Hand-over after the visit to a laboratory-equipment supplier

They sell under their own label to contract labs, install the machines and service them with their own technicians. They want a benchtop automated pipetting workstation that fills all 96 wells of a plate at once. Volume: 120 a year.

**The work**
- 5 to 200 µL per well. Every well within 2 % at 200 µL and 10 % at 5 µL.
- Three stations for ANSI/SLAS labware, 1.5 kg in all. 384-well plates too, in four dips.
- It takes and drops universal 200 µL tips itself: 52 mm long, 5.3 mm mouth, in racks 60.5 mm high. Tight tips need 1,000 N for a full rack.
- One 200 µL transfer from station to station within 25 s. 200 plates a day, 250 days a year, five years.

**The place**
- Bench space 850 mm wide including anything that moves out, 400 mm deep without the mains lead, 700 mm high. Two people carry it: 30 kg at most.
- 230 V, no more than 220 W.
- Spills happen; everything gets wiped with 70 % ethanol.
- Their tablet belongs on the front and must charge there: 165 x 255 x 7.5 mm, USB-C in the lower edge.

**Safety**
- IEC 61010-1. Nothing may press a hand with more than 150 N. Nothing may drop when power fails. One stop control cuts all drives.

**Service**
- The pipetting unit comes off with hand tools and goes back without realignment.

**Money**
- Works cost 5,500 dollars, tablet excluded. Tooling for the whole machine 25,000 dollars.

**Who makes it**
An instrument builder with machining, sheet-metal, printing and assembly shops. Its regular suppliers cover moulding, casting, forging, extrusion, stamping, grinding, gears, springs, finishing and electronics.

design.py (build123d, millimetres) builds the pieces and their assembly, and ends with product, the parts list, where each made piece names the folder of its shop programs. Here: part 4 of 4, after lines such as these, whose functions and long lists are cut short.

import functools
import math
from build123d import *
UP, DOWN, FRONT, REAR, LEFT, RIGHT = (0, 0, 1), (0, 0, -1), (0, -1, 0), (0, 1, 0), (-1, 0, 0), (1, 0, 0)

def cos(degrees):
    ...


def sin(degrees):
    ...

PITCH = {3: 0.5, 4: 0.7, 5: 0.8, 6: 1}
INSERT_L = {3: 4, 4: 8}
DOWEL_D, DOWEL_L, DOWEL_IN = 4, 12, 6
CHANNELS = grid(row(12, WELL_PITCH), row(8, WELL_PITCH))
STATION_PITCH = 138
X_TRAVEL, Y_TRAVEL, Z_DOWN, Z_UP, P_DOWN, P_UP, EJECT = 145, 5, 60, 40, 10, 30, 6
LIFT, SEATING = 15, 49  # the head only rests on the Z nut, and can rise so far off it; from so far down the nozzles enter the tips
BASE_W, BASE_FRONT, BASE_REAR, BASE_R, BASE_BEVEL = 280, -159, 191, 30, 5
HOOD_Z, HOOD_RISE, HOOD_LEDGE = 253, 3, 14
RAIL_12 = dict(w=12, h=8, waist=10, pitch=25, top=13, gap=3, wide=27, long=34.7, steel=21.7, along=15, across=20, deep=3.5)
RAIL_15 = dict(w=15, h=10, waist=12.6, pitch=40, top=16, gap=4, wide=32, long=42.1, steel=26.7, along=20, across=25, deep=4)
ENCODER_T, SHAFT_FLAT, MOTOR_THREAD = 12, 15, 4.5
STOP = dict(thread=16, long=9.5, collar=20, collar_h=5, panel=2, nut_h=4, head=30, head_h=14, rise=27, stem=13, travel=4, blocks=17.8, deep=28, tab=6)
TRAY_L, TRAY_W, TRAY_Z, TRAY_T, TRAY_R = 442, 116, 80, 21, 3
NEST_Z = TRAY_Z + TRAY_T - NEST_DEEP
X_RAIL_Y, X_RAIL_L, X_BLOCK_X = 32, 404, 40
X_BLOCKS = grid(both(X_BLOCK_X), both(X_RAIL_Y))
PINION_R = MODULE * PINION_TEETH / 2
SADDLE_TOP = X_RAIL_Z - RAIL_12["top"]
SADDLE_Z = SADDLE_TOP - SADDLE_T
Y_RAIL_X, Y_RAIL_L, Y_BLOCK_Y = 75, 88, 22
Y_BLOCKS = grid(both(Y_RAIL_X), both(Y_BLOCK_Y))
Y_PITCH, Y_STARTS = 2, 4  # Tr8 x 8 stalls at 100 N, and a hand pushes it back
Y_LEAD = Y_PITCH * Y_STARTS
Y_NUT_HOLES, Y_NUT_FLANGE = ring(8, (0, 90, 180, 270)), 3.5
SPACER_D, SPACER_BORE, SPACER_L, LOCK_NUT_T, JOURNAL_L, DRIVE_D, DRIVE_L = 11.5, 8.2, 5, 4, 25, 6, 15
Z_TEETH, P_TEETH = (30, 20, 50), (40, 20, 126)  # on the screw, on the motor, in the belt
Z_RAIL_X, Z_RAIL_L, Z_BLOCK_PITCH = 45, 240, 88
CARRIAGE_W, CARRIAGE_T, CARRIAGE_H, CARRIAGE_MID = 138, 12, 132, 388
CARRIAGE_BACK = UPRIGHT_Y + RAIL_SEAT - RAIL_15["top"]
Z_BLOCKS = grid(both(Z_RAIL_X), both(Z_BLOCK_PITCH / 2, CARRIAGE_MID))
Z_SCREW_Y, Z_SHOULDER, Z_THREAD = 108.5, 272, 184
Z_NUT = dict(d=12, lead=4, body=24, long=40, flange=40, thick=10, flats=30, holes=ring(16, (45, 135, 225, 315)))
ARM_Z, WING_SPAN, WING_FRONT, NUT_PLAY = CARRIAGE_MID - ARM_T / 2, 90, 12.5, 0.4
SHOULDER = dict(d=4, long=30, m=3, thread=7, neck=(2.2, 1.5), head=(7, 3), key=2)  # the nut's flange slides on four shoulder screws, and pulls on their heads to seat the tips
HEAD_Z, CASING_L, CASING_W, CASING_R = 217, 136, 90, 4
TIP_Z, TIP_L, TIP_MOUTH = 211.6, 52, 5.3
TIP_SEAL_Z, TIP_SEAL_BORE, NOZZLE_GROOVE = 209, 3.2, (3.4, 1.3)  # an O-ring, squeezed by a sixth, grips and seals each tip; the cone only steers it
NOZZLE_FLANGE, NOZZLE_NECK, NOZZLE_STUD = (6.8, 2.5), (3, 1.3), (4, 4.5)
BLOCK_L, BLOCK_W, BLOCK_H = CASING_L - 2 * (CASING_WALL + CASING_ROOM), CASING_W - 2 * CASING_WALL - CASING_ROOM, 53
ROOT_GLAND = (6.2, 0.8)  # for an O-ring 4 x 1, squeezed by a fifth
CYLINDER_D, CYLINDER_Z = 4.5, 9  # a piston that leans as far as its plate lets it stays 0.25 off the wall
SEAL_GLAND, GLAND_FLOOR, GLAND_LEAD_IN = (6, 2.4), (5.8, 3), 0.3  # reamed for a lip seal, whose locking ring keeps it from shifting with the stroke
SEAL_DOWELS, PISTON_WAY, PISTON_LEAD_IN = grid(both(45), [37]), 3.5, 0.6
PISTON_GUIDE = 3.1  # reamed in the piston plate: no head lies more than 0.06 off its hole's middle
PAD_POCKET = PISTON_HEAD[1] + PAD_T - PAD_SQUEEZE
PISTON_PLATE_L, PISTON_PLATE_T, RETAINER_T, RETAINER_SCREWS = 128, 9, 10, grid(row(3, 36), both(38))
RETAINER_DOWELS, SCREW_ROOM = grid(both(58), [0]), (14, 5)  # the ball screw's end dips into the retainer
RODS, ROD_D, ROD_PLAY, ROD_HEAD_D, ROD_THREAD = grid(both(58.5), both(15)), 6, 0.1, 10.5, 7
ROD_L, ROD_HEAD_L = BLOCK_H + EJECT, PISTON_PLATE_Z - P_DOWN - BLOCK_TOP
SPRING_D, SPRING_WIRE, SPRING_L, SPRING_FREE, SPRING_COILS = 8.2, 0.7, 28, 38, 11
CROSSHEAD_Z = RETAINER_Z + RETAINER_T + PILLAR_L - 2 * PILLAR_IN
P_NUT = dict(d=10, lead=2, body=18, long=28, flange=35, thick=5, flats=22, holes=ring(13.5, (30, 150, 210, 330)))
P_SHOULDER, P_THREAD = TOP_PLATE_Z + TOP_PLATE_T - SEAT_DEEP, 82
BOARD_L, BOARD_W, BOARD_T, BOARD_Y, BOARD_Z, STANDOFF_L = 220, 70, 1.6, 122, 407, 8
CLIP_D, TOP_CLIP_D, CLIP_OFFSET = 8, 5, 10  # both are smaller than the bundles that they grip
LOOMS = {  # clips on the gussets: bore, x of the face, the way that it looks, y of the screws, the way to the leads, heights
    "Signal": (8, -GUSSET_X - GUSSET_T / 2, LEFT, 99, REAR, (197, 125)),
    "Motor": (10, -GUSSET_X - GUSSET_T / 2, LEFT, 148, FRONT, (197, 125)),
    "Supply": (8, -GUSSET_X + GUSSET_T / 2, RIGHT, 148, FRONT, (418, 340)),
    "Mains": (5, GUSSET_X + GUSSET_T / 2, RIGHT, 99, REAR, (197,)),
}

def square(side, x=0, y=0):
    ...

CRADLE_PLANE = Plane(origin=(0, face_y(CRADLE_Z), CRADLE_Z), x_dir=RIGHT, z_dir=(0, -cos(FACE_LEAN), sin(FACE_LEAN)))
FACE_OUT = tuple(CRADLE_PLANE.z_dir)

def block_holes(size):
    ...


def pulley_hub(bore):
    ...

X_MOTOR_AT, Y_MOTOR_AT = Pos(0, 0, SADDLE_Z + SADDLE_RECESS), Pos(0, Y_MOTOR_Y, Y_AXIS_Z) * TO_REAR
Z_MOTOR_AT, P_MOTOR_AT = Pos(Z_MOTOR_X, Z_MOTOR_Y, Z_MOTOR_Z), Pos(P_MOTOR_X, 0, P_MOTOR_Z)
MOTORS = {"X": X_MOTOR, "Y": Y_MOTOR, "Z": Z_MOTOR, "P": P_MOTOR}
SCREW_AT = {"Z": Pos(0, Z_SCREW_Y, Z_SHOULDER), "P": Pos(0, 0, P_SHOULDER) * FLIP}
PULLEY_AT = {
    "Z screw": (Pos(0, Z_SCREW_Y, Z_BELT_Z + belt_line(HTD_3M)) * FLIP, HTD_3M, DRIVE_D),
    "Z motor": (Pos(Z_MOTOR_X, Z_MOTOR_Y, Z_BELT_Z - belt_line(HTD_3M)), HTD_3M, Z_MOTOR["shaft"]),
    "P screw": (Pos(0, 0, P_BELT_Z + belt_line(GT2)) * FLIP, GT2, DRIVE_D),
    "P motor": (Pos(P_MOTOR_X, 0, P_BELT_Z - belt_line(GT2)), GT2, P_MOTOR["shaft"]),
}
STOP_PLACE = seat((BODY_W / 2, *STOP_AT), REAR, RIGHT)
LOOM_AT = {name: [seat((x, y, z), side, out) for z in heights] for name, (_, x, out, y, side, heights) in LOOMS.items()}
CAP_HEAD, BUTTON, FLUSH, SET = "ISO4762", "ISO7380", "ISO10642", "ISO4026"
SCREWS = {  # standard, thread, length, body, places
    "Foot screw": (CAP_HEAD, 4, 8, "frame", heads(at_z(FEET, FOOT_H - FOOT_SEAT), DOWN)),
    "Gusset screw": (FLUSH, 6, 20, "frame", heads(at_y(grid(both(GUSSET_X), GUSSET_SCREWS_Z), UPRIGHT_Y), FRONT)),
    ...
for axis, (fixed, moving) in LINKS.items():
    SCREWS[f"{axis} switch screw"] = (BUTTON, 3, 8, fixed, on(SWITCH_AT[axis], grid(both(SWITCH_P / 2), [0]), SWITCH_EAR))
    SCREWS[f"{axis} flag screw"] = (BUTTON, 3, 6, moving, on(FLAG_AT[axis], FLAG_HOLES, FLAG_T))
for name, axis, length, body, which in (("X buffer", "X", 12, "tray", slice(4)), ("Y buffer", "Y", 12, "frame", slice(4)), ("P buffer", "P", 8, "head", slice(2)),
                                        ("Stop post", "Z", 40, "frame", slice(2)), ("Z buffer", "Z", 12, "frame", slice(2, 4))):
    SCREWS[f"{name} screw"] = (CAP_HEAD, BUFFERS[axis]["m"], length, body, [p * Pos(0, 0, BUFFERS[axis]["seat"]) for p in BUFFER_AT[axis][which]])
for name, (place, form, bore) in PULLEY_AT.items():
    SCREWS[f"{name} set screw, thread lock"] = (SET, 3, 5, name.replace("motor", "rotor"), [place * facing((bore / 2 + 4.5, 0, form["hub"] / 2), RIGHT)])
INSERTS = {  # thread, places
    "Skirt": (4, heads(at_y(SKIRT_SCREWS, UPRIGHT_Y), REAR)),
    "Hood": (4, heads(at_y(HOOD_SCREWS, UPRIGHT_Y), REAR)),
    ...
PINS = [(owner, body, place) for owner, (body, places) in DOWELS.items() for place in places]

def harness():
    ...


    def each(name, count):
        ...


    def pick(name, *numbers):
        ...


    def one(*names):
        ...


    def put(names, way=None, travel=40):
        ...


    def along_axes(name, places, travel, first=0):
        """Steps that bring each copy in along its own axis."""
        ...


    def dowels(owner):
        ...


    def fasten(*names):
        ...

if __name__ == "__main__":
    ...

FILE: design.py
    def rail_screws(axis, along, *shifts):
        """Each screw goes in with the blocks pushed along the rail by the first of the shifts that uncovers it."""
        name, size = f"{axis} rail screw", RAIL_15 if axis == "Z" else RAIL_12
        blocks = [spot[axis != "X"] for spot in {"X": X_BLOCKS, "Y": Y_BLOCKS, "Z": Z_BLOCKS}[axis]]
        steps = {}
        for copy, place in zip(each(name, len(SCREWS[name][4])), SCREWS[name][4]):
            shift = next(s for s in shifts if all(abs(place.position.dot(Vector(along)) - b - d) > size["long"] / 2 + 3.1 for b, d in zip(blocks, s)))
            steps.setdefault(shift, put([], Plane(place).z_dir, 25))["put"].append(copy)
        return [step | ({"aside": {copy: [d * v for v in along] for copy, d in zip(each(f"{axis} block", 4), shift)}} if any(shift) else {}) for shift, step in steps.items()]

    def with_inserts(cover):
        return [put(one(cover)), *along_axes(f"{cover} insert", INSERTS[cover][1], 10)]

    def group(name, way, travel, *steps):
        return [{"group": name, "steps": list(steps)}, put(["@" + name], way, travel)]

    def y_guide(k):
        """Riser k with its rail, blocks and buffers."""
        ends, own = (2 * k - 1, 2 * k), pick("Y rail screw", *range(4 * k - 3, 4 * k + 1))
        steps = [step | {"put": [copy for copy in step["put"] if copy in own], "aside": {copy: step["aside"][copy] for copy in pick("Y block", *ends)}}
                 for step in rail_screws("Y", REAR, (6,) * 4, (-6,) * 4, (-11.5, 11.5) * 2)]
        return group(f"Y guide {k}", DOWN, 30, put(pick("Riser", k)), *dowels(f"Riser-{k}"), put(pick("Y rail", k) + pick("Y block", *ends), UP), *steps,
                     put(pick("Y buffer", *ends), UP), put(pick("Y buffer screw", *ends), UP, 20))

    def motor(axis):
        return one(f"{axis} motor", f"{axis} stator", f"{axis} rotor", "Y nut" if axis == "Y" else f"{axis} encoder")

    def fixed_end(k, way):
        """Bearing pair, cap, spacer and lock nut of ball screw k."""
        rings = [put(pick("Angular bearing inner ring", n) + pick("Angular bearing outer ring", n), way, 50) for n in (2 * k - 1, 2 * k)]
        return [*rings, put(pick("Bearing cap", k), way), *fasten("ZP"[k - 1] + " cap screw, thread lock"), put(pick("Bearing spacer", k), way), put(pick("Lock nut, thread lock", k), way)]

    def made(folder, material, finish, **more):
        return {"folder": folder, "material": material, "finish": finish, **more}

    def bought(name, material, finish, grams, **more):
        return {"bought": name, "material": material, "finish": finish, "grams": grams, **more}

    def thread(male, d, pitch, start, end):
        return {"male": male, "d": d, "pitch": pitch, "from": list(start), "to": list(end)}

    def tapped_down(spots, z, m, depth):
        return [thread(False, m, PITCH[m], (x, y, z), (x, y, z - depth)) for x, y in spots]

    def rail_unit(axis, size, length, kn, grams):
        name = f"profile rail and two carriages miniature {size['w']}, standard, {length} long, {kn} kN"
        return {f"{axis} rail": bought(name, "bearing steel", "ground steel", round(grams[0] * length)),
                f"{axis} block": bought(name, "bearing steel", "ground steel", grams[1], threads=tapped_down(block_holes(size), size["top"], 3, size["deep"]))}

    def motor_unit(axis, name, grams):
        size = MOTORS[axis]
        flange = {} if size["relief"] else {"threads": tapped_down(square(size["pitch"]), 0, size["hole"], MOTOR_THREAD)}
        unit = {f"{axis} motor": bought(name, "die-cast aluminium", "aluminium", grams[0], **flange),
                f"{axis} stator": bought(name, "laminated steel", "black paint", grams[1]),
                f"{axis} rotor": bought(name, "steel and magnet", "ground steel", grams[2])}
        if axis != "Y":
            return unit | {f"{axis} encoder": bought(name, "PBT-GF30", "black plastic", 25)}
        unit["Y rotor"]["threads"] = [thread(True, 8, Y_PITCH, (0, 0, 3), (0, 0, size["out"]))]
        return unit | {"Y nut": bought(name, "brass", "brass", 14, threads=[thread(False, 8, Y_PITCH, (0, 0, -5), (0, 0, 10)), *tapped_down(Y_NUT_HOLES, 0, 3, Y_NUT_FLANGE)])}

    def screw_unit(axis, nut, length, kn, grams):
        name = f"ball screw and nut {nut['d']} x {nut['lead']}, thread {length} long, {kn} kN"
        ends = [thread(True, nut["d"], nut["lead"], (0, 0, 0), (0, 0, length)), thread(True, 8, 1, (0, 0, -JOURNAL_L), (0, 0, 8 - JOURNAL_L))]
        return {f"{axis} ball screw": bought(name, "bearing steel", "bright steel", grams[0], threads=ends),
                f"{axis} ball nut": bought(name, "bearing steel", "grey steel", grams[1], threads=[thread(False, nut["d"], nut["lead"], (0, 0, -nut["thick"]), (0, 0, nut["long"] - nut["thick"]))])}

    def pulley(name, profile, teeth, grams):
        _, form, bore = PULLEY_AT[name]
        hole = thread(False, 3, 0.5, (bore / 2, 0, form["hub"] / 2), (pulley_hub(bore) / 2, 0, form["hub"] / 2))
        return {f"{name} pulley": bought(f"timing pulley {profile}, {teeth} teeth, {form['wide']} mm belt, bore {bore}", "aluminium 6061", "aluminium", grams, threads=[hole])}

    def slide(name, base, moves, at, axis, low, high):
        return {"name": name, "type": "slide", "on": base, "moves": moves, "at": list(at), "axis": list(axis), "range": [low, high]}

    def shaft(name, base, place, axis=UP):
        return {"name": name, "type": "hinge", "on": base, "moves": name, "at": list(place.position), "axis": list(axis)}

    def stop(joint, at, *between):
        return {"joint": joint, "at": at, "between": list(between)}

    ALU, SILVER, BLUE, WHITE = "aluminium 6061-T6", "anodised aluminium", "#24497f paint", "#f1f1ef paint"
    COUNT = len(CHANNELS)
    ROOT = NOZZLE_FLANGE[1] + ROOT_GLAND[1]
    ANGULAR, TABLET = "angular contact ball bearing 708A, 8 x 22 x 7, 3.3 kN", "tablet computer 11 inch, USB-C 5 V 2 A, Bluetooth"
    BRAKE, FAN = "spring-applied brake 0.5 N m, 24 V, 7 W, bore 6, 46 x 28, flange", "axial fan 60 x 60 x 25, 24 V 2 W, 38 m3/h"
    STOP_BUTTON, SHOULDER_SCREW = "emergency stop button 16 mm, 30 mm head, twist release, 2 NC", "Shoulder screw, thread lock"

    bodies = {
        "frame": one("Base"),
        "saddle": one("Saddle", "Y nut block", "Y nut", "X motor", "X stator", "X encoder", "Home switch") + ["Flag-2"] + each("X block", 4) + each("Y block", 4),
        "tray": one("Tray", "Rack", "Flag", "Tip rack", "Reservoir", "Tube block") + each("X rail", 2) + each("X buffer", 4),
        "Z nut": one("Z ball nut"),
        "head": one("Carriage", "Nut arm", "Rest sensor", "Top plate", "Cylinder block", "Head casing", "Seal plate", "P motor", "P stator", "P encoder", "P belt")
        + ["Flag-3", "Flag-5", "Home switch-4", "Cable clip-2", "Bearing cap-2"] + each("Top clip", 2) + each(SHOULDER_SCREW, 4) + pick("Angular bearing outer ring", 3, 4) + each("Z block", 4) + each("Cheek", 2) + each("Guide post", 4)
        + each("P buffer", 2) + each("Ejector spring", 4) + each("Nozzle", COUNT) + each("Nozzle seal", COUNT) + each("Piston seal", COUNT) + each("Tip seal", COUNT) + each("Tip", COUNT),
        "pistons": one("Piston plate", "Piston pad", "Piston retainer", "Crosshead", "P ball nut") + ["Flag-4"] + each("Pillar", 4) + each("Ball bush", 4) + each("Piston", COUNT),
        "stripper": one("Stripper") + each("Ejector rod", 4),
        "stop button": one("Stop button head"),
        "X rotor": one("X rotor", "Pinion"),
        "Y rotor": one("Y rotor"),
        "Z rotor": one("Z rotor", "Z motor pulley"),
        "P rotor": one("P rotor", "P motor pulley"),
        "Z screw": one("Z ball screw", "Z screw pulley", "Brake disc", "Turn disc", "Top bearing inner ring", "Bearing spacer", "Lock nut, thread lock") + pick("Angular bearing inner ring", 1, 2),
        "P screw": one("P ball screw", "P screw pulley") + ["Bearing spacer-2", "Lock nut, thread lock-2"] + pick("Angular bearing inner ring", 3, 4),
    }
    for name, (*_, body, places) in SCREWS.items():
        bodies[body] += each(name, len(places))
    for pin, (_, body, _) in zip(each("Dowel", len(PINS)), PINS):
        bodies[body].append(pin)

    order = [
        put(one("Base")),
        *group("column", UP, 30,
               put(one("Upright")), *dowels("Upright-1"), *group("left gusset", REAR, 40, put(one("Gusset")), put(["Home switch-5"], RIGHT), *fasten("Seat switch screw")),
               put(["Gusset-2"], REAR), *fasten("Gusset screw"),
               put(each("Cover block", 6), REAR), *fasten("Cover block screw"),
               put(["Home switch-6"], REAR), *fasten("Turn switch screw")),
        *fasten("Gusset foot screw", "Upright screw"), put(each("Foot", 4), DOWN), *fasten("Foot screw"),
        *group("Z spindle", REAR, 100,
               put(one("Z ball screw", "Z ball nut")),
               *group("arm", UP, 150, put(one("Nut arm")), put(one("Rest sensor"), UP), *fasten("Rest sensor screw"), put(["Flag-5"], LEFT), *fasten("Seat flag screw")),
               put(each(SHOULDER_SCREW, 4), DOWN, 50),
               *group("lower stop", DOWN, 90, put(one("Fixed bearing block")), put(each("Stop post", 2), UP), put(pick("Z buffer", 1, 2), UP), *fasten("Stop post screw")),
               *fixed_end(1, DOWN), put(one("Z screw pulley"), DOWN), *fasten("Z screw set screw, thread lock"),
               *group("upper stop", UP, 80, put(one("Brake block")), put(pick("Z buffer", 3, 4), DOWN), *fasten("Z buffer screw")),
               put(one("Top bearing inner ring", "Top bearing outer ring"), UP, 70),
               put(one("Brake", "Brake disc"), UP, 70), *fasten("Brake screw"),
               put(one("Turn disc"), UP), *fasten("Turn disc set screw, thread lock")),
        *fasten("Bearing block screw"),
        *[put(pick("Z rail", k) + pick("Z block", 2 * k - 1, 2 * k), FRONT) for k in (1, 2)], *rail_screws("Z", UP, (0,) * 4, (-25,) * 4),
        put(["Home switch-3"], FRONT), *fasten("Z switch screw"),
        *group("Z drive", REAR, 90, put(one("Z motor plate")), put(motor("Z"), DOWN), put(each("Z motor washer", 4), DOWN, 70),
               put(each("Z motor screw, thread lock", 4), DOWN, 80), put(one("Z motor pulley"), UP), *fasten("Z motor set screw, thread lock")),
        {"put": one("Z belt"), "in_place": "wound"}, *fasten("Motor plate screw"),  # both belts are endless and are slipped over their pulleys while slack
        put(["Home switch-2"], UP), *fasten("Y switch screw"),
        *group("sill", FRONT, 30, *with_inserts("Plinth sill")), *fasten("Sill screw"),
        *group("stage", UP, 80,  # built on the bench, with the X blocks' screws and the mesh of the rack in open view
               put(one("Saddle")), *dowels("Saddle-1"), put(motor("X"), DOWN), *fasten("X motor screw, thread lock"), put(one("Pinion"), UP), *fasten("Pinion set screw, thread lock"),
               put(one("Home switch"), UP), *fasten("X switch screw"), *y_guide(1), *y_guide(2), *fasten("Y block screw"),
               *group("Y drive", DOWN, 60,
                      put(one("Y motor bracket")), put(motor("Y"), FRONT), *fasten("Y motor screw, thread lock"), put(one("Y nut block"), REAR), *fasten("Y nut screw, thread lock"), put(["Flag-2"], DOWN), *fasten("Y flag screw")),
               *fasten("Nut block screw"),
               *group("tray", UP, 30,
                      put(one("Tray")), *[put(pick("X rail", k) + pick("X block", k, k + 2), DOWN) for k in (1, 2)], *rail_screws("X", RIGHT, (0,) * 4, (25,) * 4),
                      put(one("Rack"), DOWN), *fasten("Rack screw, thread lock"),
                      put(each("X buffer", 4), DOWN), *fasten("X buffer screw"), put(one("Flag"), DOWN), *fasten("X flag screw")),
               *fasten("X block screw")),
        *fasten("Riser screw", "Y bracket screw"),
        *group("plinth", FRONT, 200, *with_inserts("Plinth")), *fasten("Plinth screw"),
        *group("carriage", FRONT, 40,
               put(one("Carriage")), *dowels("Carriage-1"), put(["Flag-3"], REAR), *fasten("Z flag screw"), put(["Home switch-4"], FRONT), *fasten("P switch screw"),
               *[step for k, way in ((1, LEFT), (2, RIGHT)) for step in group(f"cheek {k}", way, 20, put(pick("Cheek", k)), *dowels(f"Cheek-{k}"))], *fasten("Cheek screw"),
               put(["Cable clip-2"], LEFT), *fasten("Cheek clip screw")),
        *fasten("Z block screw", "Arm screw"),
        {"group": "head", "steps": [
            put(one("Cylinder block")), *dowels("Cylinder block-1"), put(each("Nozzle seal", COUNT), DOWN, 10), put(each("Nozzle", COUNT), DOWN, 15), put(each("Tip seal", COUNT), DOWN, 10),
            put(each("Piston seal", COUNT), UP, 10), put(one("Seal plate"), UP), *fasten("Seal plate screw"), put(each("Guide post", 4), UP), *fasten("Lower post screw"),
            put(one("Head casing"), DOWN, 120), *fasten("Casing screw"),
            put(each("Ejector spring", 4), UP, 80), put(each("Ejector rod", 4), UP, 110), put(one("Stripper"), DOWN), *fasten("Stripper screw, thread lock"),
            *group("piston plate", UP, 190, put(one("Piston plate")), *dowels("Piston plate-1")),
            put(each("Piston", COUNT), UP, 65),  # one by one through plate and seal, so that each has found its place before the pad clamps it
            put(one("Piston pad"), UP), put(one("Piston retainer"), UP, 140), *fasten("Retainer screw"), put(each("Pillar", 4), UP),
            *group("crosshead", UP, 90,
                   put(one("Crosshead")), put(each("Ball bush", 4), UP), put(one("P ball screw", "P ball nut"), UP, 50), *fasten("P nut screw, thread lock"), put(["Flag-4"], REAR), *fasten("P flag screw")),
            *fasten("Pillar screw"),
            *group("top plate", UP, 70,
                   put(one("Top plate")), put(each("P buffer", 2), DOWN), *fasten("P buffer screw"), put(each("Top clip", 2), UP), *fasten("Top clip screw"),
                   put(motor("P"), DOWN), *fasten("P motor screw, thread lock"),
                   put(one("P motor pulley"), UP), *fasten("P motor set screw, thread lock")),
            *fasten("Upper post screw"), *fixed_end(2, UP), put(one("P screw pulley"), UP), *fasten("P screw set screw, thread lock"), {"put": one("P belt"), "in_place": "wound"}]},
        {"put": ["@head"], "path": [[0, 0, 55], [0, -130, 0]]}, *fasten("Top plate screw"),  # the head comes off and goes back on its two dowels
        put(one("Cable clip"), FRONT), *fasten("Upright clip screw"),
        *[step for name, places in LOOM_AT.items() for step in along_axes(f"{name} clip", places, 15)], *fasten("Gusset clip screw"),
        {"group": "skirt", "steps": with_inserts("Skirt")}, {"put": ["@skirt"], "path": [[0, 0, -70], [0, -160, 0]]}, *fasten("Skirt screw"),
        put(each("Standoff", 6), LEFT), {"put": one("Controller board"), "path": [[-3, 0, 0], [0, 80, 0]]}, *fasten("Board screw"),
        put(pick("Standoff", 7, 8, 9, 10), RIGHT), {"put": one("Power supply"), "path": [[3, 0, 0], [0, 80, 0]]}, *fasten("Supply screw"),
        *[put(pick("Earth terminal", k), UP, 20) for k in (1, 2, 3, 4)], put(["Earth terminal-5"], REAR, 20),
        put(pick("Earth washer", 1, 2), UP, 20), put(["Earth washer-3"], REAR, 20), *fasten("Earth screw"),
        *group("hood", (0, -cos(HOOD_RISE), sin(HOOD_RISE)), 200,
               *with_inserts("Hood"),
               *group("cradle", FACE_OUT, 30,
                      *with_inserts("Cradle"), put(one("Light bar"), FACE_OUT, 10), put(one("Lamp strip"), [-v for v in FACE_OUT], 20), put(one("USB plug"), CRADLE_PLANE.y_dir, 130)),
               *fasten("Cradle screw")),
        *fasten("Hood screw"),
        *group("rear cover", REAR, 100,
               put(one("Rear cover")), put(one("Mains inlet"), REAR), *fasten("Inlet screw"), put(each("Inlet nut", 2), FRONT, 15), put(one("Fan", "Fan rotor"), FRONT), *fasten("Fan screw"),
               put(each("Fan nut", 4), FRONT, 15), *fasten("Cover earth screw"), put(["Earth terminal-6"], FRONT, 15), put(["Earth washer-4"], FRONT, 15), put(one("Earth nut"), FRONT, 15),
               put(one("Stop button", "Stop button head"), RIGHT), put(one("Stop button nut"), LEFT, 20), put(one("Stop button contacts"), LEFT, 20)),
        *fasten("Cover screw"),
        put(one("Top cap"), UP, 90), *fasten("Top cap screw"),
        put(one("Tablet", "Tablet screen"), CRADLE_PLANE.y_dir, 110),
        put(each("Tip", COUNT), DOWN, 12),  # the machine picks them from the rack itself, with the head 53 down and its nut 68
        put(one("Tip rack", "Tube block"), UP, 70), {"put": one("Reservoir"), "path": [[0, 0, 6], [0, -110, 0]]},
    ]

    product = {
        "name": "Automated pipetting workstation, 96 channels, three stations",
        "yearly": 120,
        "pieces": {
            "Base": made("base", ALU, BLUE),
            "Upright": made("upright", ALU, SILVER),
            "Gusset": made("gusset", ALU, SILVER),
            "Cover block": made("cover_block", ALU, "aluminium"),
            "Rear cover": made("rear_cover", "steel DC01", WHITE),
            "Hood": made("hood", "ABS V0", WHITE),
            "Top cap": made("top_cap", "ABS V0", BLUE),
            "Skirt": made("skirt", "ABS V0", BLUE),
            "Plinth": made("plinth", "ABS V0", WHITE),
            "Plinth sill": made("plinth_sill", "ABS V0", WHITE),
            "Cradle": made("cradle", "PA12", BLUE),
            "Light bar": made("light_bar", "acrylic", "#dff4ff plastic"),
            "Riser": made("riser", ALU, SILVER),
            "Y motor bracket": made("y_motor_bracket", ALU, SILVER),
            "Y nut block": made("y_nut_block", ALU, SILVER),
            "Saddle": made("saddle", ALU, SILVER),
            "Pinion": made("pinion", "brass C360", "brass"),
            "Rack": made("rack", "stainless steel 303", "stainless steel"),
            "Tray": made("tray", ALU, SILVER),
            "Tube block": made("tube_block", ALU, SILVER),
            "Flag": made("flag", "stainless steel 304", "stainless steel"),
            "Fixed bearing block": made("fixed_bearing_block", ALU, SILVER),
            "Brake block": made("brake_block", ALU, SILVER),
            "Bearing cap": made("bearing_cap", ALU, SILVER),
            "Bearing spacer": made("bearing_spacer", "stainless steel 303", "stainless steel"),
            "Turn disc": made("turn_disc", ALU, SILVER),
            "Nut arm": made("nut_arm", ALU, SILVER),
            "Stop post": made("stop_post", ALU, "aluminium"),
            "Z motor plate": made("z_motor_plate", ALU, SILVER),
            "Carriage": made("carriage", ALU, SILVER),
            "Cheek": made("cheek", ALU, SILVER),
            "Top plate": made("top_plate", ALU, SILVER),
            "Guide post": made("guide_post", "hardened shaft steel", "ground steel"),
            "Cylinder block": made("cylinder_block", ALU, SILVER, threads=[thread(False, 4, 0.7, (x, y, ROOT), (x, y, CYLINDER_Z)) for x, y in CHANNELS]),
            "Head casing": made("head_casing", "aluminium 6063-T6", SILVER),
            "Seal plate": made("seal_plate", ALU, SILVER),
            "Nozzle": made("nozzle", "stainless steel 303", "stainless steel", threads=[thread(True, 4, 0.7, (0, 0, NOZZLE_FLANGE[1] + NOZZLE_NECK[1]), (0, 0, NOZZLE_FLANGE[1] + NOZZLE_NECK[1] + NOZZLE_STUD[1]))]),
            "Stripper": made("stripper", "stainless steel 303", "stainless steel"),
            "Ejector rod": made("ejector_rod", "stainless steel 303", "stainless steel"),
            "Ejector spring": made("ejector_spring", "stainless steel 304", "stainless steel"),
            "Piston plate": made("piston_plate", ALU, SILVER),
            "Piston": made("piston", "stainless steel 316", "polished steel"),
            "Piston pad": made("piston_pad", "silicone", "grey rubber"),
            "Piston retainer": made("piston_retainer", ALU, SILVER),
            "Pillar": made("pillar", ALU, "aluminium"),
            "Crosshead": made("crosshead", ALU, SILVER),
            "Controller board": made("controller_board", "FR4", "green plastic"),
            **rail_unit("X", RAIL_12, X_RAIL_L, 2.84, (0.65, 34)),
            **rail_unit("Y", RAIL_12, Y_RAIL_L, 2.84, (0.65, 34)),
            **rail_unit("Z", RAIL_15, Z_RAIL_L, 4.61, (1.06, 59)),
            **motor_unit("X", "NEMA 17 stepper motor 42 x 40 with 1000 line encoder, D shaft 5 x 24, 0.42 N m, 1.7 A", (54, 160, 66)),
            **motor_unit("Y", "lead screw stepper motor NEMA 17 x 34, Tr8 x 8, cut to 33 long, nut's flange tapped M3, 0.26 N m, 1.3 A", (54, 115, 60)),
            **motor_unit("Z", "NEMA 23 stepper motor 56 x 56 with 1000 line encoder, 1.2 N m, 2.8 A", (106, 400, 195)),
            **motor_unit("P", "NEMA 17 stepper motor 42 x 48 with 1000 line encoder, 0.55 N m, 2 A", (54, 215, 90)),
            **screw_unit("Z", Z_NUT, Z_THREAD, 8.8, (172, 137)),
            **screw_unit("P", P_NUT, P_THREAD, 2.4, (60, 49)),
            **pulley("Z screw", "HTD 3M", Z_TEETH[0], 24), **pulley("Z motor", "HTD 3M", Z_TEETH[1], 11),
            **pulley("P screw", "GT2", P_TEETH[0], 14), **pulley("P motor", "GT2", P_TEETH[1], 6),
            "Z belt": bought("timing belt HTD 3M, 3 mm pitch, 9 wide, endless, 150 long, 50 teeth", "rubber", "black rubber", 3, flexible=True),
            "P belt": bought("timing belt GT2, 2 mm pitch, 6 wide, endless, 252 long, 126 teeth", "rubber", "black rubber", 2, flexible=True),
            "Angular bearing inner ring": bought(ANGULAR, "bearing steel", "ground steel", 4),
            "Angular bearing outer ring": bought(ANGULAR, "bearing steel", "ground steel", 8),
            "Top bearing inner ring": {"bought": "BEARING 608"},
            "Top bearing outer ring": {"bought": "BEARING 608"},
            "Lock nut, thread lock": {"bought": "ISO4035 M8x1"},
            "Ball bush": bought("linear bearing LM8UU, 8 x 15 x 24, 274 N", "bearing steel", "ground steel", 13),
            "Brake": bought(BRAKE, "mild steel S235", "zinc steel", 215),
            "Brake disc": bought(BRAKE, "steel hub, aluminium disc with linings", "black linings", 14),
            "Nozzle seal": {"bought": "ORING 4x1", "material": "rubber FKM", "finish": "brown rubber"},
            "Piston seal": bought("spring-energised PTFE lip seal with locking ring, rod 3, gland 6 H8 x 2.4, light spring", "PTFE", "white plastic", 0.08, flexible=True),
            "Tip seal": {"bought": f"ORING {TIP_SEAL_BORE}x1", "material": "rubber FKM", "finish": "#8a4b38 rubber"},
            "Tip": bought("universal pipette tip 200 microlitres", "PP", "clear", 0.3),
            "Tip rack": bought("rack for 96 tips, SLAS footprint", "PP", "#2b2b2b plastic", 70, prop=True),
            "Reservoir": bought("reagent reservoir 200 ml, SLAS footprint", "PP", "clear", 30, prop=True),
            "Tablet": bought(TABLET, "aluminium", "#4a4a4c paint", 400),
            "Tablet screen": bought(TABLET, "glass", "#fafafa paint", 70),
            "USB plug": bought("USB plug, USB-C, moulded on a 3.5 mm cable, 3 A", "PVC", "white plastic", 4),
            "Lamp strip": bought("LED strip 5 V 0.5 W, 109 long", "FR4", "white plastic", 3),
            "Foot": bought("rubber foot 20 x 10, screw hole M4, 9 kg", "rubber", "black rubber", 2.8),
            **{f"{axis} buffer": bought("rubber buffer 12 x 10 bonded on a steel sleeve, screw hole M3", "rubber", "black rubber", 2) for axis in "XY"},
            "Z buffer": bought("screw-on buffer 16 x 10 with steel washer, M4, polyurethane 90 Shore A, 1 kN", "TPU", "#c9a227 rubber", 2.5),
            "P buffer": bought("screw-on buffer 12 x 7 with steel washer, M3", "rubber", "black rubber", 1),
            SHOULDER_SCREW: bought("shoulder screw 4 x 30, M3, 12.9", "alloy steel 12.9", "blackened steel", 4.1,
                                   threads=[thread(True, SHOULDER["m"], PITCH[SHOULDER["m"]], (0, 0, -SHOULDER["neck"][1]), (0, 0, -SHOULDER["thread"]))]),
            "Z motor washer": {"bought": "ISO7089 M4"},
            "Rest sensor": bought("inductive proximity sensor 8 x 8 x 20, range 2, 5 to 30 V, NPN, normally open, wired", "zinc", "nickel", 6),
            "Stop button": bought(STOP_BUTTON, "PA6", "black plastic", 5, threads=[thread(True, STOP["thread"], 1, (0, 0, -STOP["long"]), (0, 0, -0.5))]),
            "Stop button head": bought(STOP_BUTTON, "PA6", "red plastic", 6),
            "Stop button nut": bought(STOP_BUTTON, "PA6", "grey plastic", 1.5, threads=[thread(False, STOP["thread"], 1, (0, 0, -STOP["panel"] - STOP["nut_h"]), (0, 0, -STOP["panel"]))]),
            "Stop button contacts": bought(STOP_BUTTON, "PA6", "grey plastic", 5),
            "Home switch": bought("slotted optical home switch, 3.2 gap, 5 V, NPN, on when dark, wired", "PC", "black plastic", 3),
            **{name: bought(f"nylon P-clip {bore}, screw hole M3", "PA6", "black plastic", 1) for name, bore in (("Cable clip", CLIP_D), ("Top clip", TOP_CLIP_D))},
            **{f"{name} clip": bought(f"nylon P-clip {bore}, screw hole M3", "PA6", "black plastic", 1) for name, (bore, *_) in LOOMS.items()},
            "Power supply": bought("enclosed power supply 24 V 200 W, 90 to 264 V AC, 194 x 55 x 26", "aluminium", "aluminium", 470),
            "Mains inlet": bought("IEC appliance inlet with switch, filter and fuse, C14, 250 V 4 A, screwed", "PA6 V0", "black plastic", 45),
            "Earth terminal": bought("ring terminal M4, 1.5 mm2", "copper", "tin", 1),
            "Earth washer": bought("spring lock washer M4, DIN 127 B, 4.1 x 7.6 x 0.9", "spring steel", "zinc steel", 0.2),
            "Fan": bought(FAN, "PBT-GF30", "black plastic", 38),
            "Fan rotor": bought(FAN, "PBT-GF30", "dark grey plastic", 26),
            "Standoff": bought("hexagon standoff M3 x 8, male-female, 5.5 across flats, brass", "brass", "brass", 1.7,
                               threads=[thread(True, 3, 0.5, (0, 0, 0), (0, 0, -6)), *tapped_down([(0, 0)], STANDOFF_L, 3, 6)]),
            "Dowel": {"bought": f"ISO2338 {DOWEL_D}x{DOWEL_L}"},
            "Inlet nut": {"bought": "ISO4032 M3"},
            "Fan nut": {"bought": "ISO10511 M4"},
            "Earth nut": {"bought": "ISO4032 M4"},
            **{f"{cover} insert": {"bought": f"INSERT M{m}x{INSERT_L[m]}"} for cover, (m, _) in INSERTS.items()},
            **{name: {"bought": f"{standard} M{m}x{length}", "finish": "stainless steel" if standard == BUTTON else "blackened steel"} for name, (standard, m, length, *_) in SCREWS.items()},
        },
        "bodies": bodies,
        "joins": [
            *[[insert, f"{cover}-1", "press"] for cover, (_, places) in INSERTS.items() for insert in each(f"{cover} insert", len(places))],  # knurled, and set with heat
            *[[pin, owner, "press"] for pin, (owner, *_) in zip(each("Dowel", len(PINS)), PINS)],  # m6 in H7
            *[[bush, "Crosshead-1", "glue"] for bush in each("Ball bush", 4)],  # the compound sets while the bushes stand on their posts
            *[[tip, seal, "press"] for tip, seal in zip(each("Tip", COUNT), each("Tip seal", COUNT))],  # they stick on the rings only until the stripper pushes them off, from P = -5 down
            ["Top bearing inner ring-1", "Z ball screw-1", "press"],  # on a k5 journal
            *[[part, "Cradle-1", "glue"] for part in one("Light bar", "Lamp strip", "USB plug")],  # the plug is bonded with a tablet docked on it
            ["Tablet-1", "Cradle-1", "rests"],
            *[[labware, "Tray-1", "rests"] for labware in one("Tip rack", "Reservoir", "Tube block")],
        ],
        # The ranges hold with bare nozzles and an empty tray; the controller keeps the tray still while tips stand in labware.
        "joints": [
            slide("Y", "frame", "saddle", (0, 0, SADDLE_Z), REAR, -Y_TRAVEL, Y_TRAVEL),
            slide("X", "saddle", "tray", (0, 0, SADDLE_TOP), RIGHT, -X_TRAVEL, X_TRAVEL),
            slide("Z", "frame", "Z nut", (0, Z_SCREW_Y, ARM_Z), UP, -Z_DOWN - LIFT, Z_UP),
            slide("lift", "Z nut", "head", (0, CARRIAGE_BACK, CARRIAGE_MID), UP, 0, LIFT),
            slide("P", "head", "pistons", (0, 0, CROSSHEAD_Z), UP, -P_DOWN, P_UP),
            slide("eject", "head", "stripper", (0, 0, HEAD_Z), UP, -EJECT, 0),
            slide("stop", "frame", "stop button", STOP_PLACE.position, LEFT, 0, STOP["travel"]),
            shaft("X rotor", "saddle", X_MOTOR_AT), shaft("Y rotor", "frame", Y_MOTOR_AT, REAR),
            shaft("Z screw", "frame", SCREW_AT["Z"]), shaft("Z rotor", "frame", Z_MOTOR_AT),
            shaft("P screw", "head", SCREW_AT["P"]), shaft("P rotor", "head", P_MOTOR_AT),
        ],
        "stops": [
            stop("X", X_TRAVEL, "X buffer-1", "X block-1"), stop("X", -X_TRAVEL, "X buffer-3", "X block-3"),
            stop("Y", -Y_TRAVEL, "Y buffer-1", "Y block-1"), stop("Y", Y_TRAVEL, "Y buffer-2", "Y block-2"),
            stop("Z", -Z_DOWN - LIFT, "Z buffer-1", "Nut arm-1"), stop("Z", Z_UP, "Z buffer-3", "Nut arm-1"),  # the head lands at -60, and the nut runs on to the shoulder screws' heads
            stop("lift", 0, "Nut arm-1", "Z ball nut-1"), stop("lift", LIFT, f"{SHOULDER_SCREW}-1", "Z ball nut-1"),
            stop("P", -P_DOWN, "Piston plate-1", "Seal plate screw-3"), stop("P", P_UP, "Crosshead-1", "P buffer-1"),
            stop("eject", 0, "Stripper-1", "Cylinder block-1"), stop("eject", -EJECT, "Ejector rod-1", "Cylinder block-1"),
        ],
        "couples": [
            {"follows": "X rotor", "drive": "X", "ratio": -math.degrees(1 / PINION_R), "between": one("Pinion", "Rack")},
            {"follows": "Y rotor", "drive": "Y", "ratio": -360 / Y_LEAD, "between": one("Y rotor", "Y nut"), "starts": Y_STARTS, "unit": True},
            {"follows": "Z screw", "drive": "Z", "ratio": -360 / Z_NUT["lead"], "between": one("Z ball screw", "Z ball nut"), "unit": True},
            {"follows": "Z rotor", "drive": "Z screw", "between": one("Z motor pulley", "Z screw pulley"), "belt": "Z belt-1"},
            {"follows": "P screw", "drive": "P", "ratio": -360 / P_NUT["lead"], "between": one("P ball screw", "P ball nut"), "unit": True},
            {"follows": "P rotor", "drive": "P screw", "between": one("P motor pulley", "P screw pulley"), "belt": "P belt-1"},
        ],
        "followers": [{"joint": "eject", "between": one("Ejector rod", "Piston plate"), "toward": 1}, {"joint": "lift", "between": one("Nut arm", "Z buffer"), "toward": -1}],
        "springs": [{"copy": spring, "from": ["head", [x, y, HEAD_Z + ROD_L - SPRING_L]], "to": ["stripper", [x, y, HEAD_Z + ROD_L]]} for spring, (x, y) in zip(each("Ejector spring", 4), RODS)],
        "drives": [
            {"joint": "X", "by": one("X stator", "X rotor"), "rated": 30, "peak": 45, "speed": 150},
            {"joint": "Y", "by": one("Y stator", "Y rotor"), "rated": 40, "peak": 100, "speed": 15},
            {"joint": "Z", "by": one("Z stator", "Z rotor"), "rated": 1000, "peak": 1400, "speed": 30, "brake": True},
            {"joint": "P", "by": one("P stator", "P rotor"), "rated": 600, "peak": 850, "speed": 10},
        ],
        "tools": [{"on": "Cylinder block-1", "at": [0, 0, HEAD_Z], "payload_kg": 0.05}, {"on": "Tray-1", "at": [0, 0, NEST_Z], "payload_kg": 1.5}],
        # Mains, 230 V, 1 A: inlet with fuse and two-pole switch, to the supply; its earth has a screw of its own in the base, and leads from a second screw bond supply, rear cover and upright.
        # 24 V, 8.4 A, from the supply to J1 and a 6.3 A fuse: fan 0.08 A (J3), the 5 V converter, and the switch Q1.
        # Motor rail, 24 V behind Q1: three TMC2226 drivers (J11 Y 0.95 A, J21 X 1.7 A, J41 P 0.54 A), a DRV8452 (J31 Z 1.55 A; all rms, and capped by resistors), brake 0.3 A (J2, switched by Q2).
        # 5 V, 3 A, stepped down on the board: tablet 1.5 A, offered on the CC line, and its data (J4), light bar 0.1 A (J5, switched by Q3), encoders (J22, J32, J42),
        # home switches (J13, J23, J33, J43), rest sensor (J7), seating switch (J8), turn switch (J9).
        # 3.3 V, 0.5 A: the radio microcontroller, the gates U15 and U16, and the watchdog U9, which holds Q1 on for 0.1 s after each beat of the microcontroller's motion loop.
        # Whatever the head meets on its way down bears only its weight, 65 N, while the nut runs on. The rest sensor sees that, and the gates bar every further step down,
        # unless the seating switch and the X switch both say that the nozzles are in the tip rack. A broken lead bars them too.
        # The microcontroller counts the turn switch's edges against the Z encoder. Once they part by more than two, the belt has failed: it stops the Z motor and opens Q2, and the brake drops.
        # The stop button (J6) opens Q1's gate circuit with one contact and halts the watchdog with the other: all four drives are cut, the brake drops, and the head can still be lifted off its nut.
        # Releasing it starts nothing; Y is homed again at the next start. Stop on the tablet, or a lost link, only pauses the run, with the motors holding.
        "cables": harness(),
        "order": order,
        "show": [
            {"move": {"Z": -55}, "seconds": 0.8},  # into the reservoir
            {"move": {"P": 28.3}, "seconds": 0.8},  # draw 200 microlitres
            {"move": {"Z": 20}, "seconds": 0.8},
            {"move": {"X": -STATION_PITCH, "Y": 2.25}, "seconds": 0.9},  # the tube block comes under the head
            {"move": {"Y": 0}, "seconds": 0.2},
            {"move": {"Z": -46}, "seconds": 0.7},
            {"move": {"P": -4}, "seconds": 0.8},  # dispense and blow out
            {"move": {"Z": 20}, "seconds": 0.7},
            {"move": {"X": STATION_PITCH, "P": 0}, "seconds": 1.3},  # the tip rack comes under the head
            {"move": {"X": 0, "Z": 10}, "seconds": 0.8},
        ],
        "tolerances": {
            "Cylinder block": {"general": "ISO 2768-mK", "datums": [[0, 0, BLOCK_H], *[[x, y, BLOCK_H - DOWEL_IN / 2] for x, y in SEAL_DOWELS]],
                               "features": [{"at": [x, y, BLOCK_H - SEAL_GLAND[1] / 2], "d": SEAL_GLAND[0], "size": "H8", "position": 0.04} for x, y in CHANNELS]},
            "Piston plate": {"general": "ISO 2768-mK", "datums": [[0, 0, 0], *[[x, y, PISTON_PLATE_T / 2] for x, y in RETAINER_DOWELS]],
                             "features": [{"at": [x, y, (PISTON_PLATE_T - PAD_POCKET) / 2], "d": PISTON_GUIDE, "size": "H8", "position": 0.04} for x, y in CHANNELS]},
        },
        "spec": {
            "size": [TRAY_L, BASE_REAR - BASE_FRONT, None], "grams": 25900, "volts": 230, "watts": 220,
            "flows": [{"of": "air", "bar": 0.05, "in": [*CHANNELS[0], TIP_Z - TIP_L + 5], "out": [*CHANNELS[0], HEAD_Z + 10]}],  # one of the 96 channels
            "loads": [{"on": "Cylinder block-1", "newtons": 1000, "way": list(UP), "at": [0, 0, HEAD_Z]}, {"on": "Tray-1", "newtons": 1000, "way": list(DOWN), "at": [0, 0, NEST_Z]}],
        },
    }
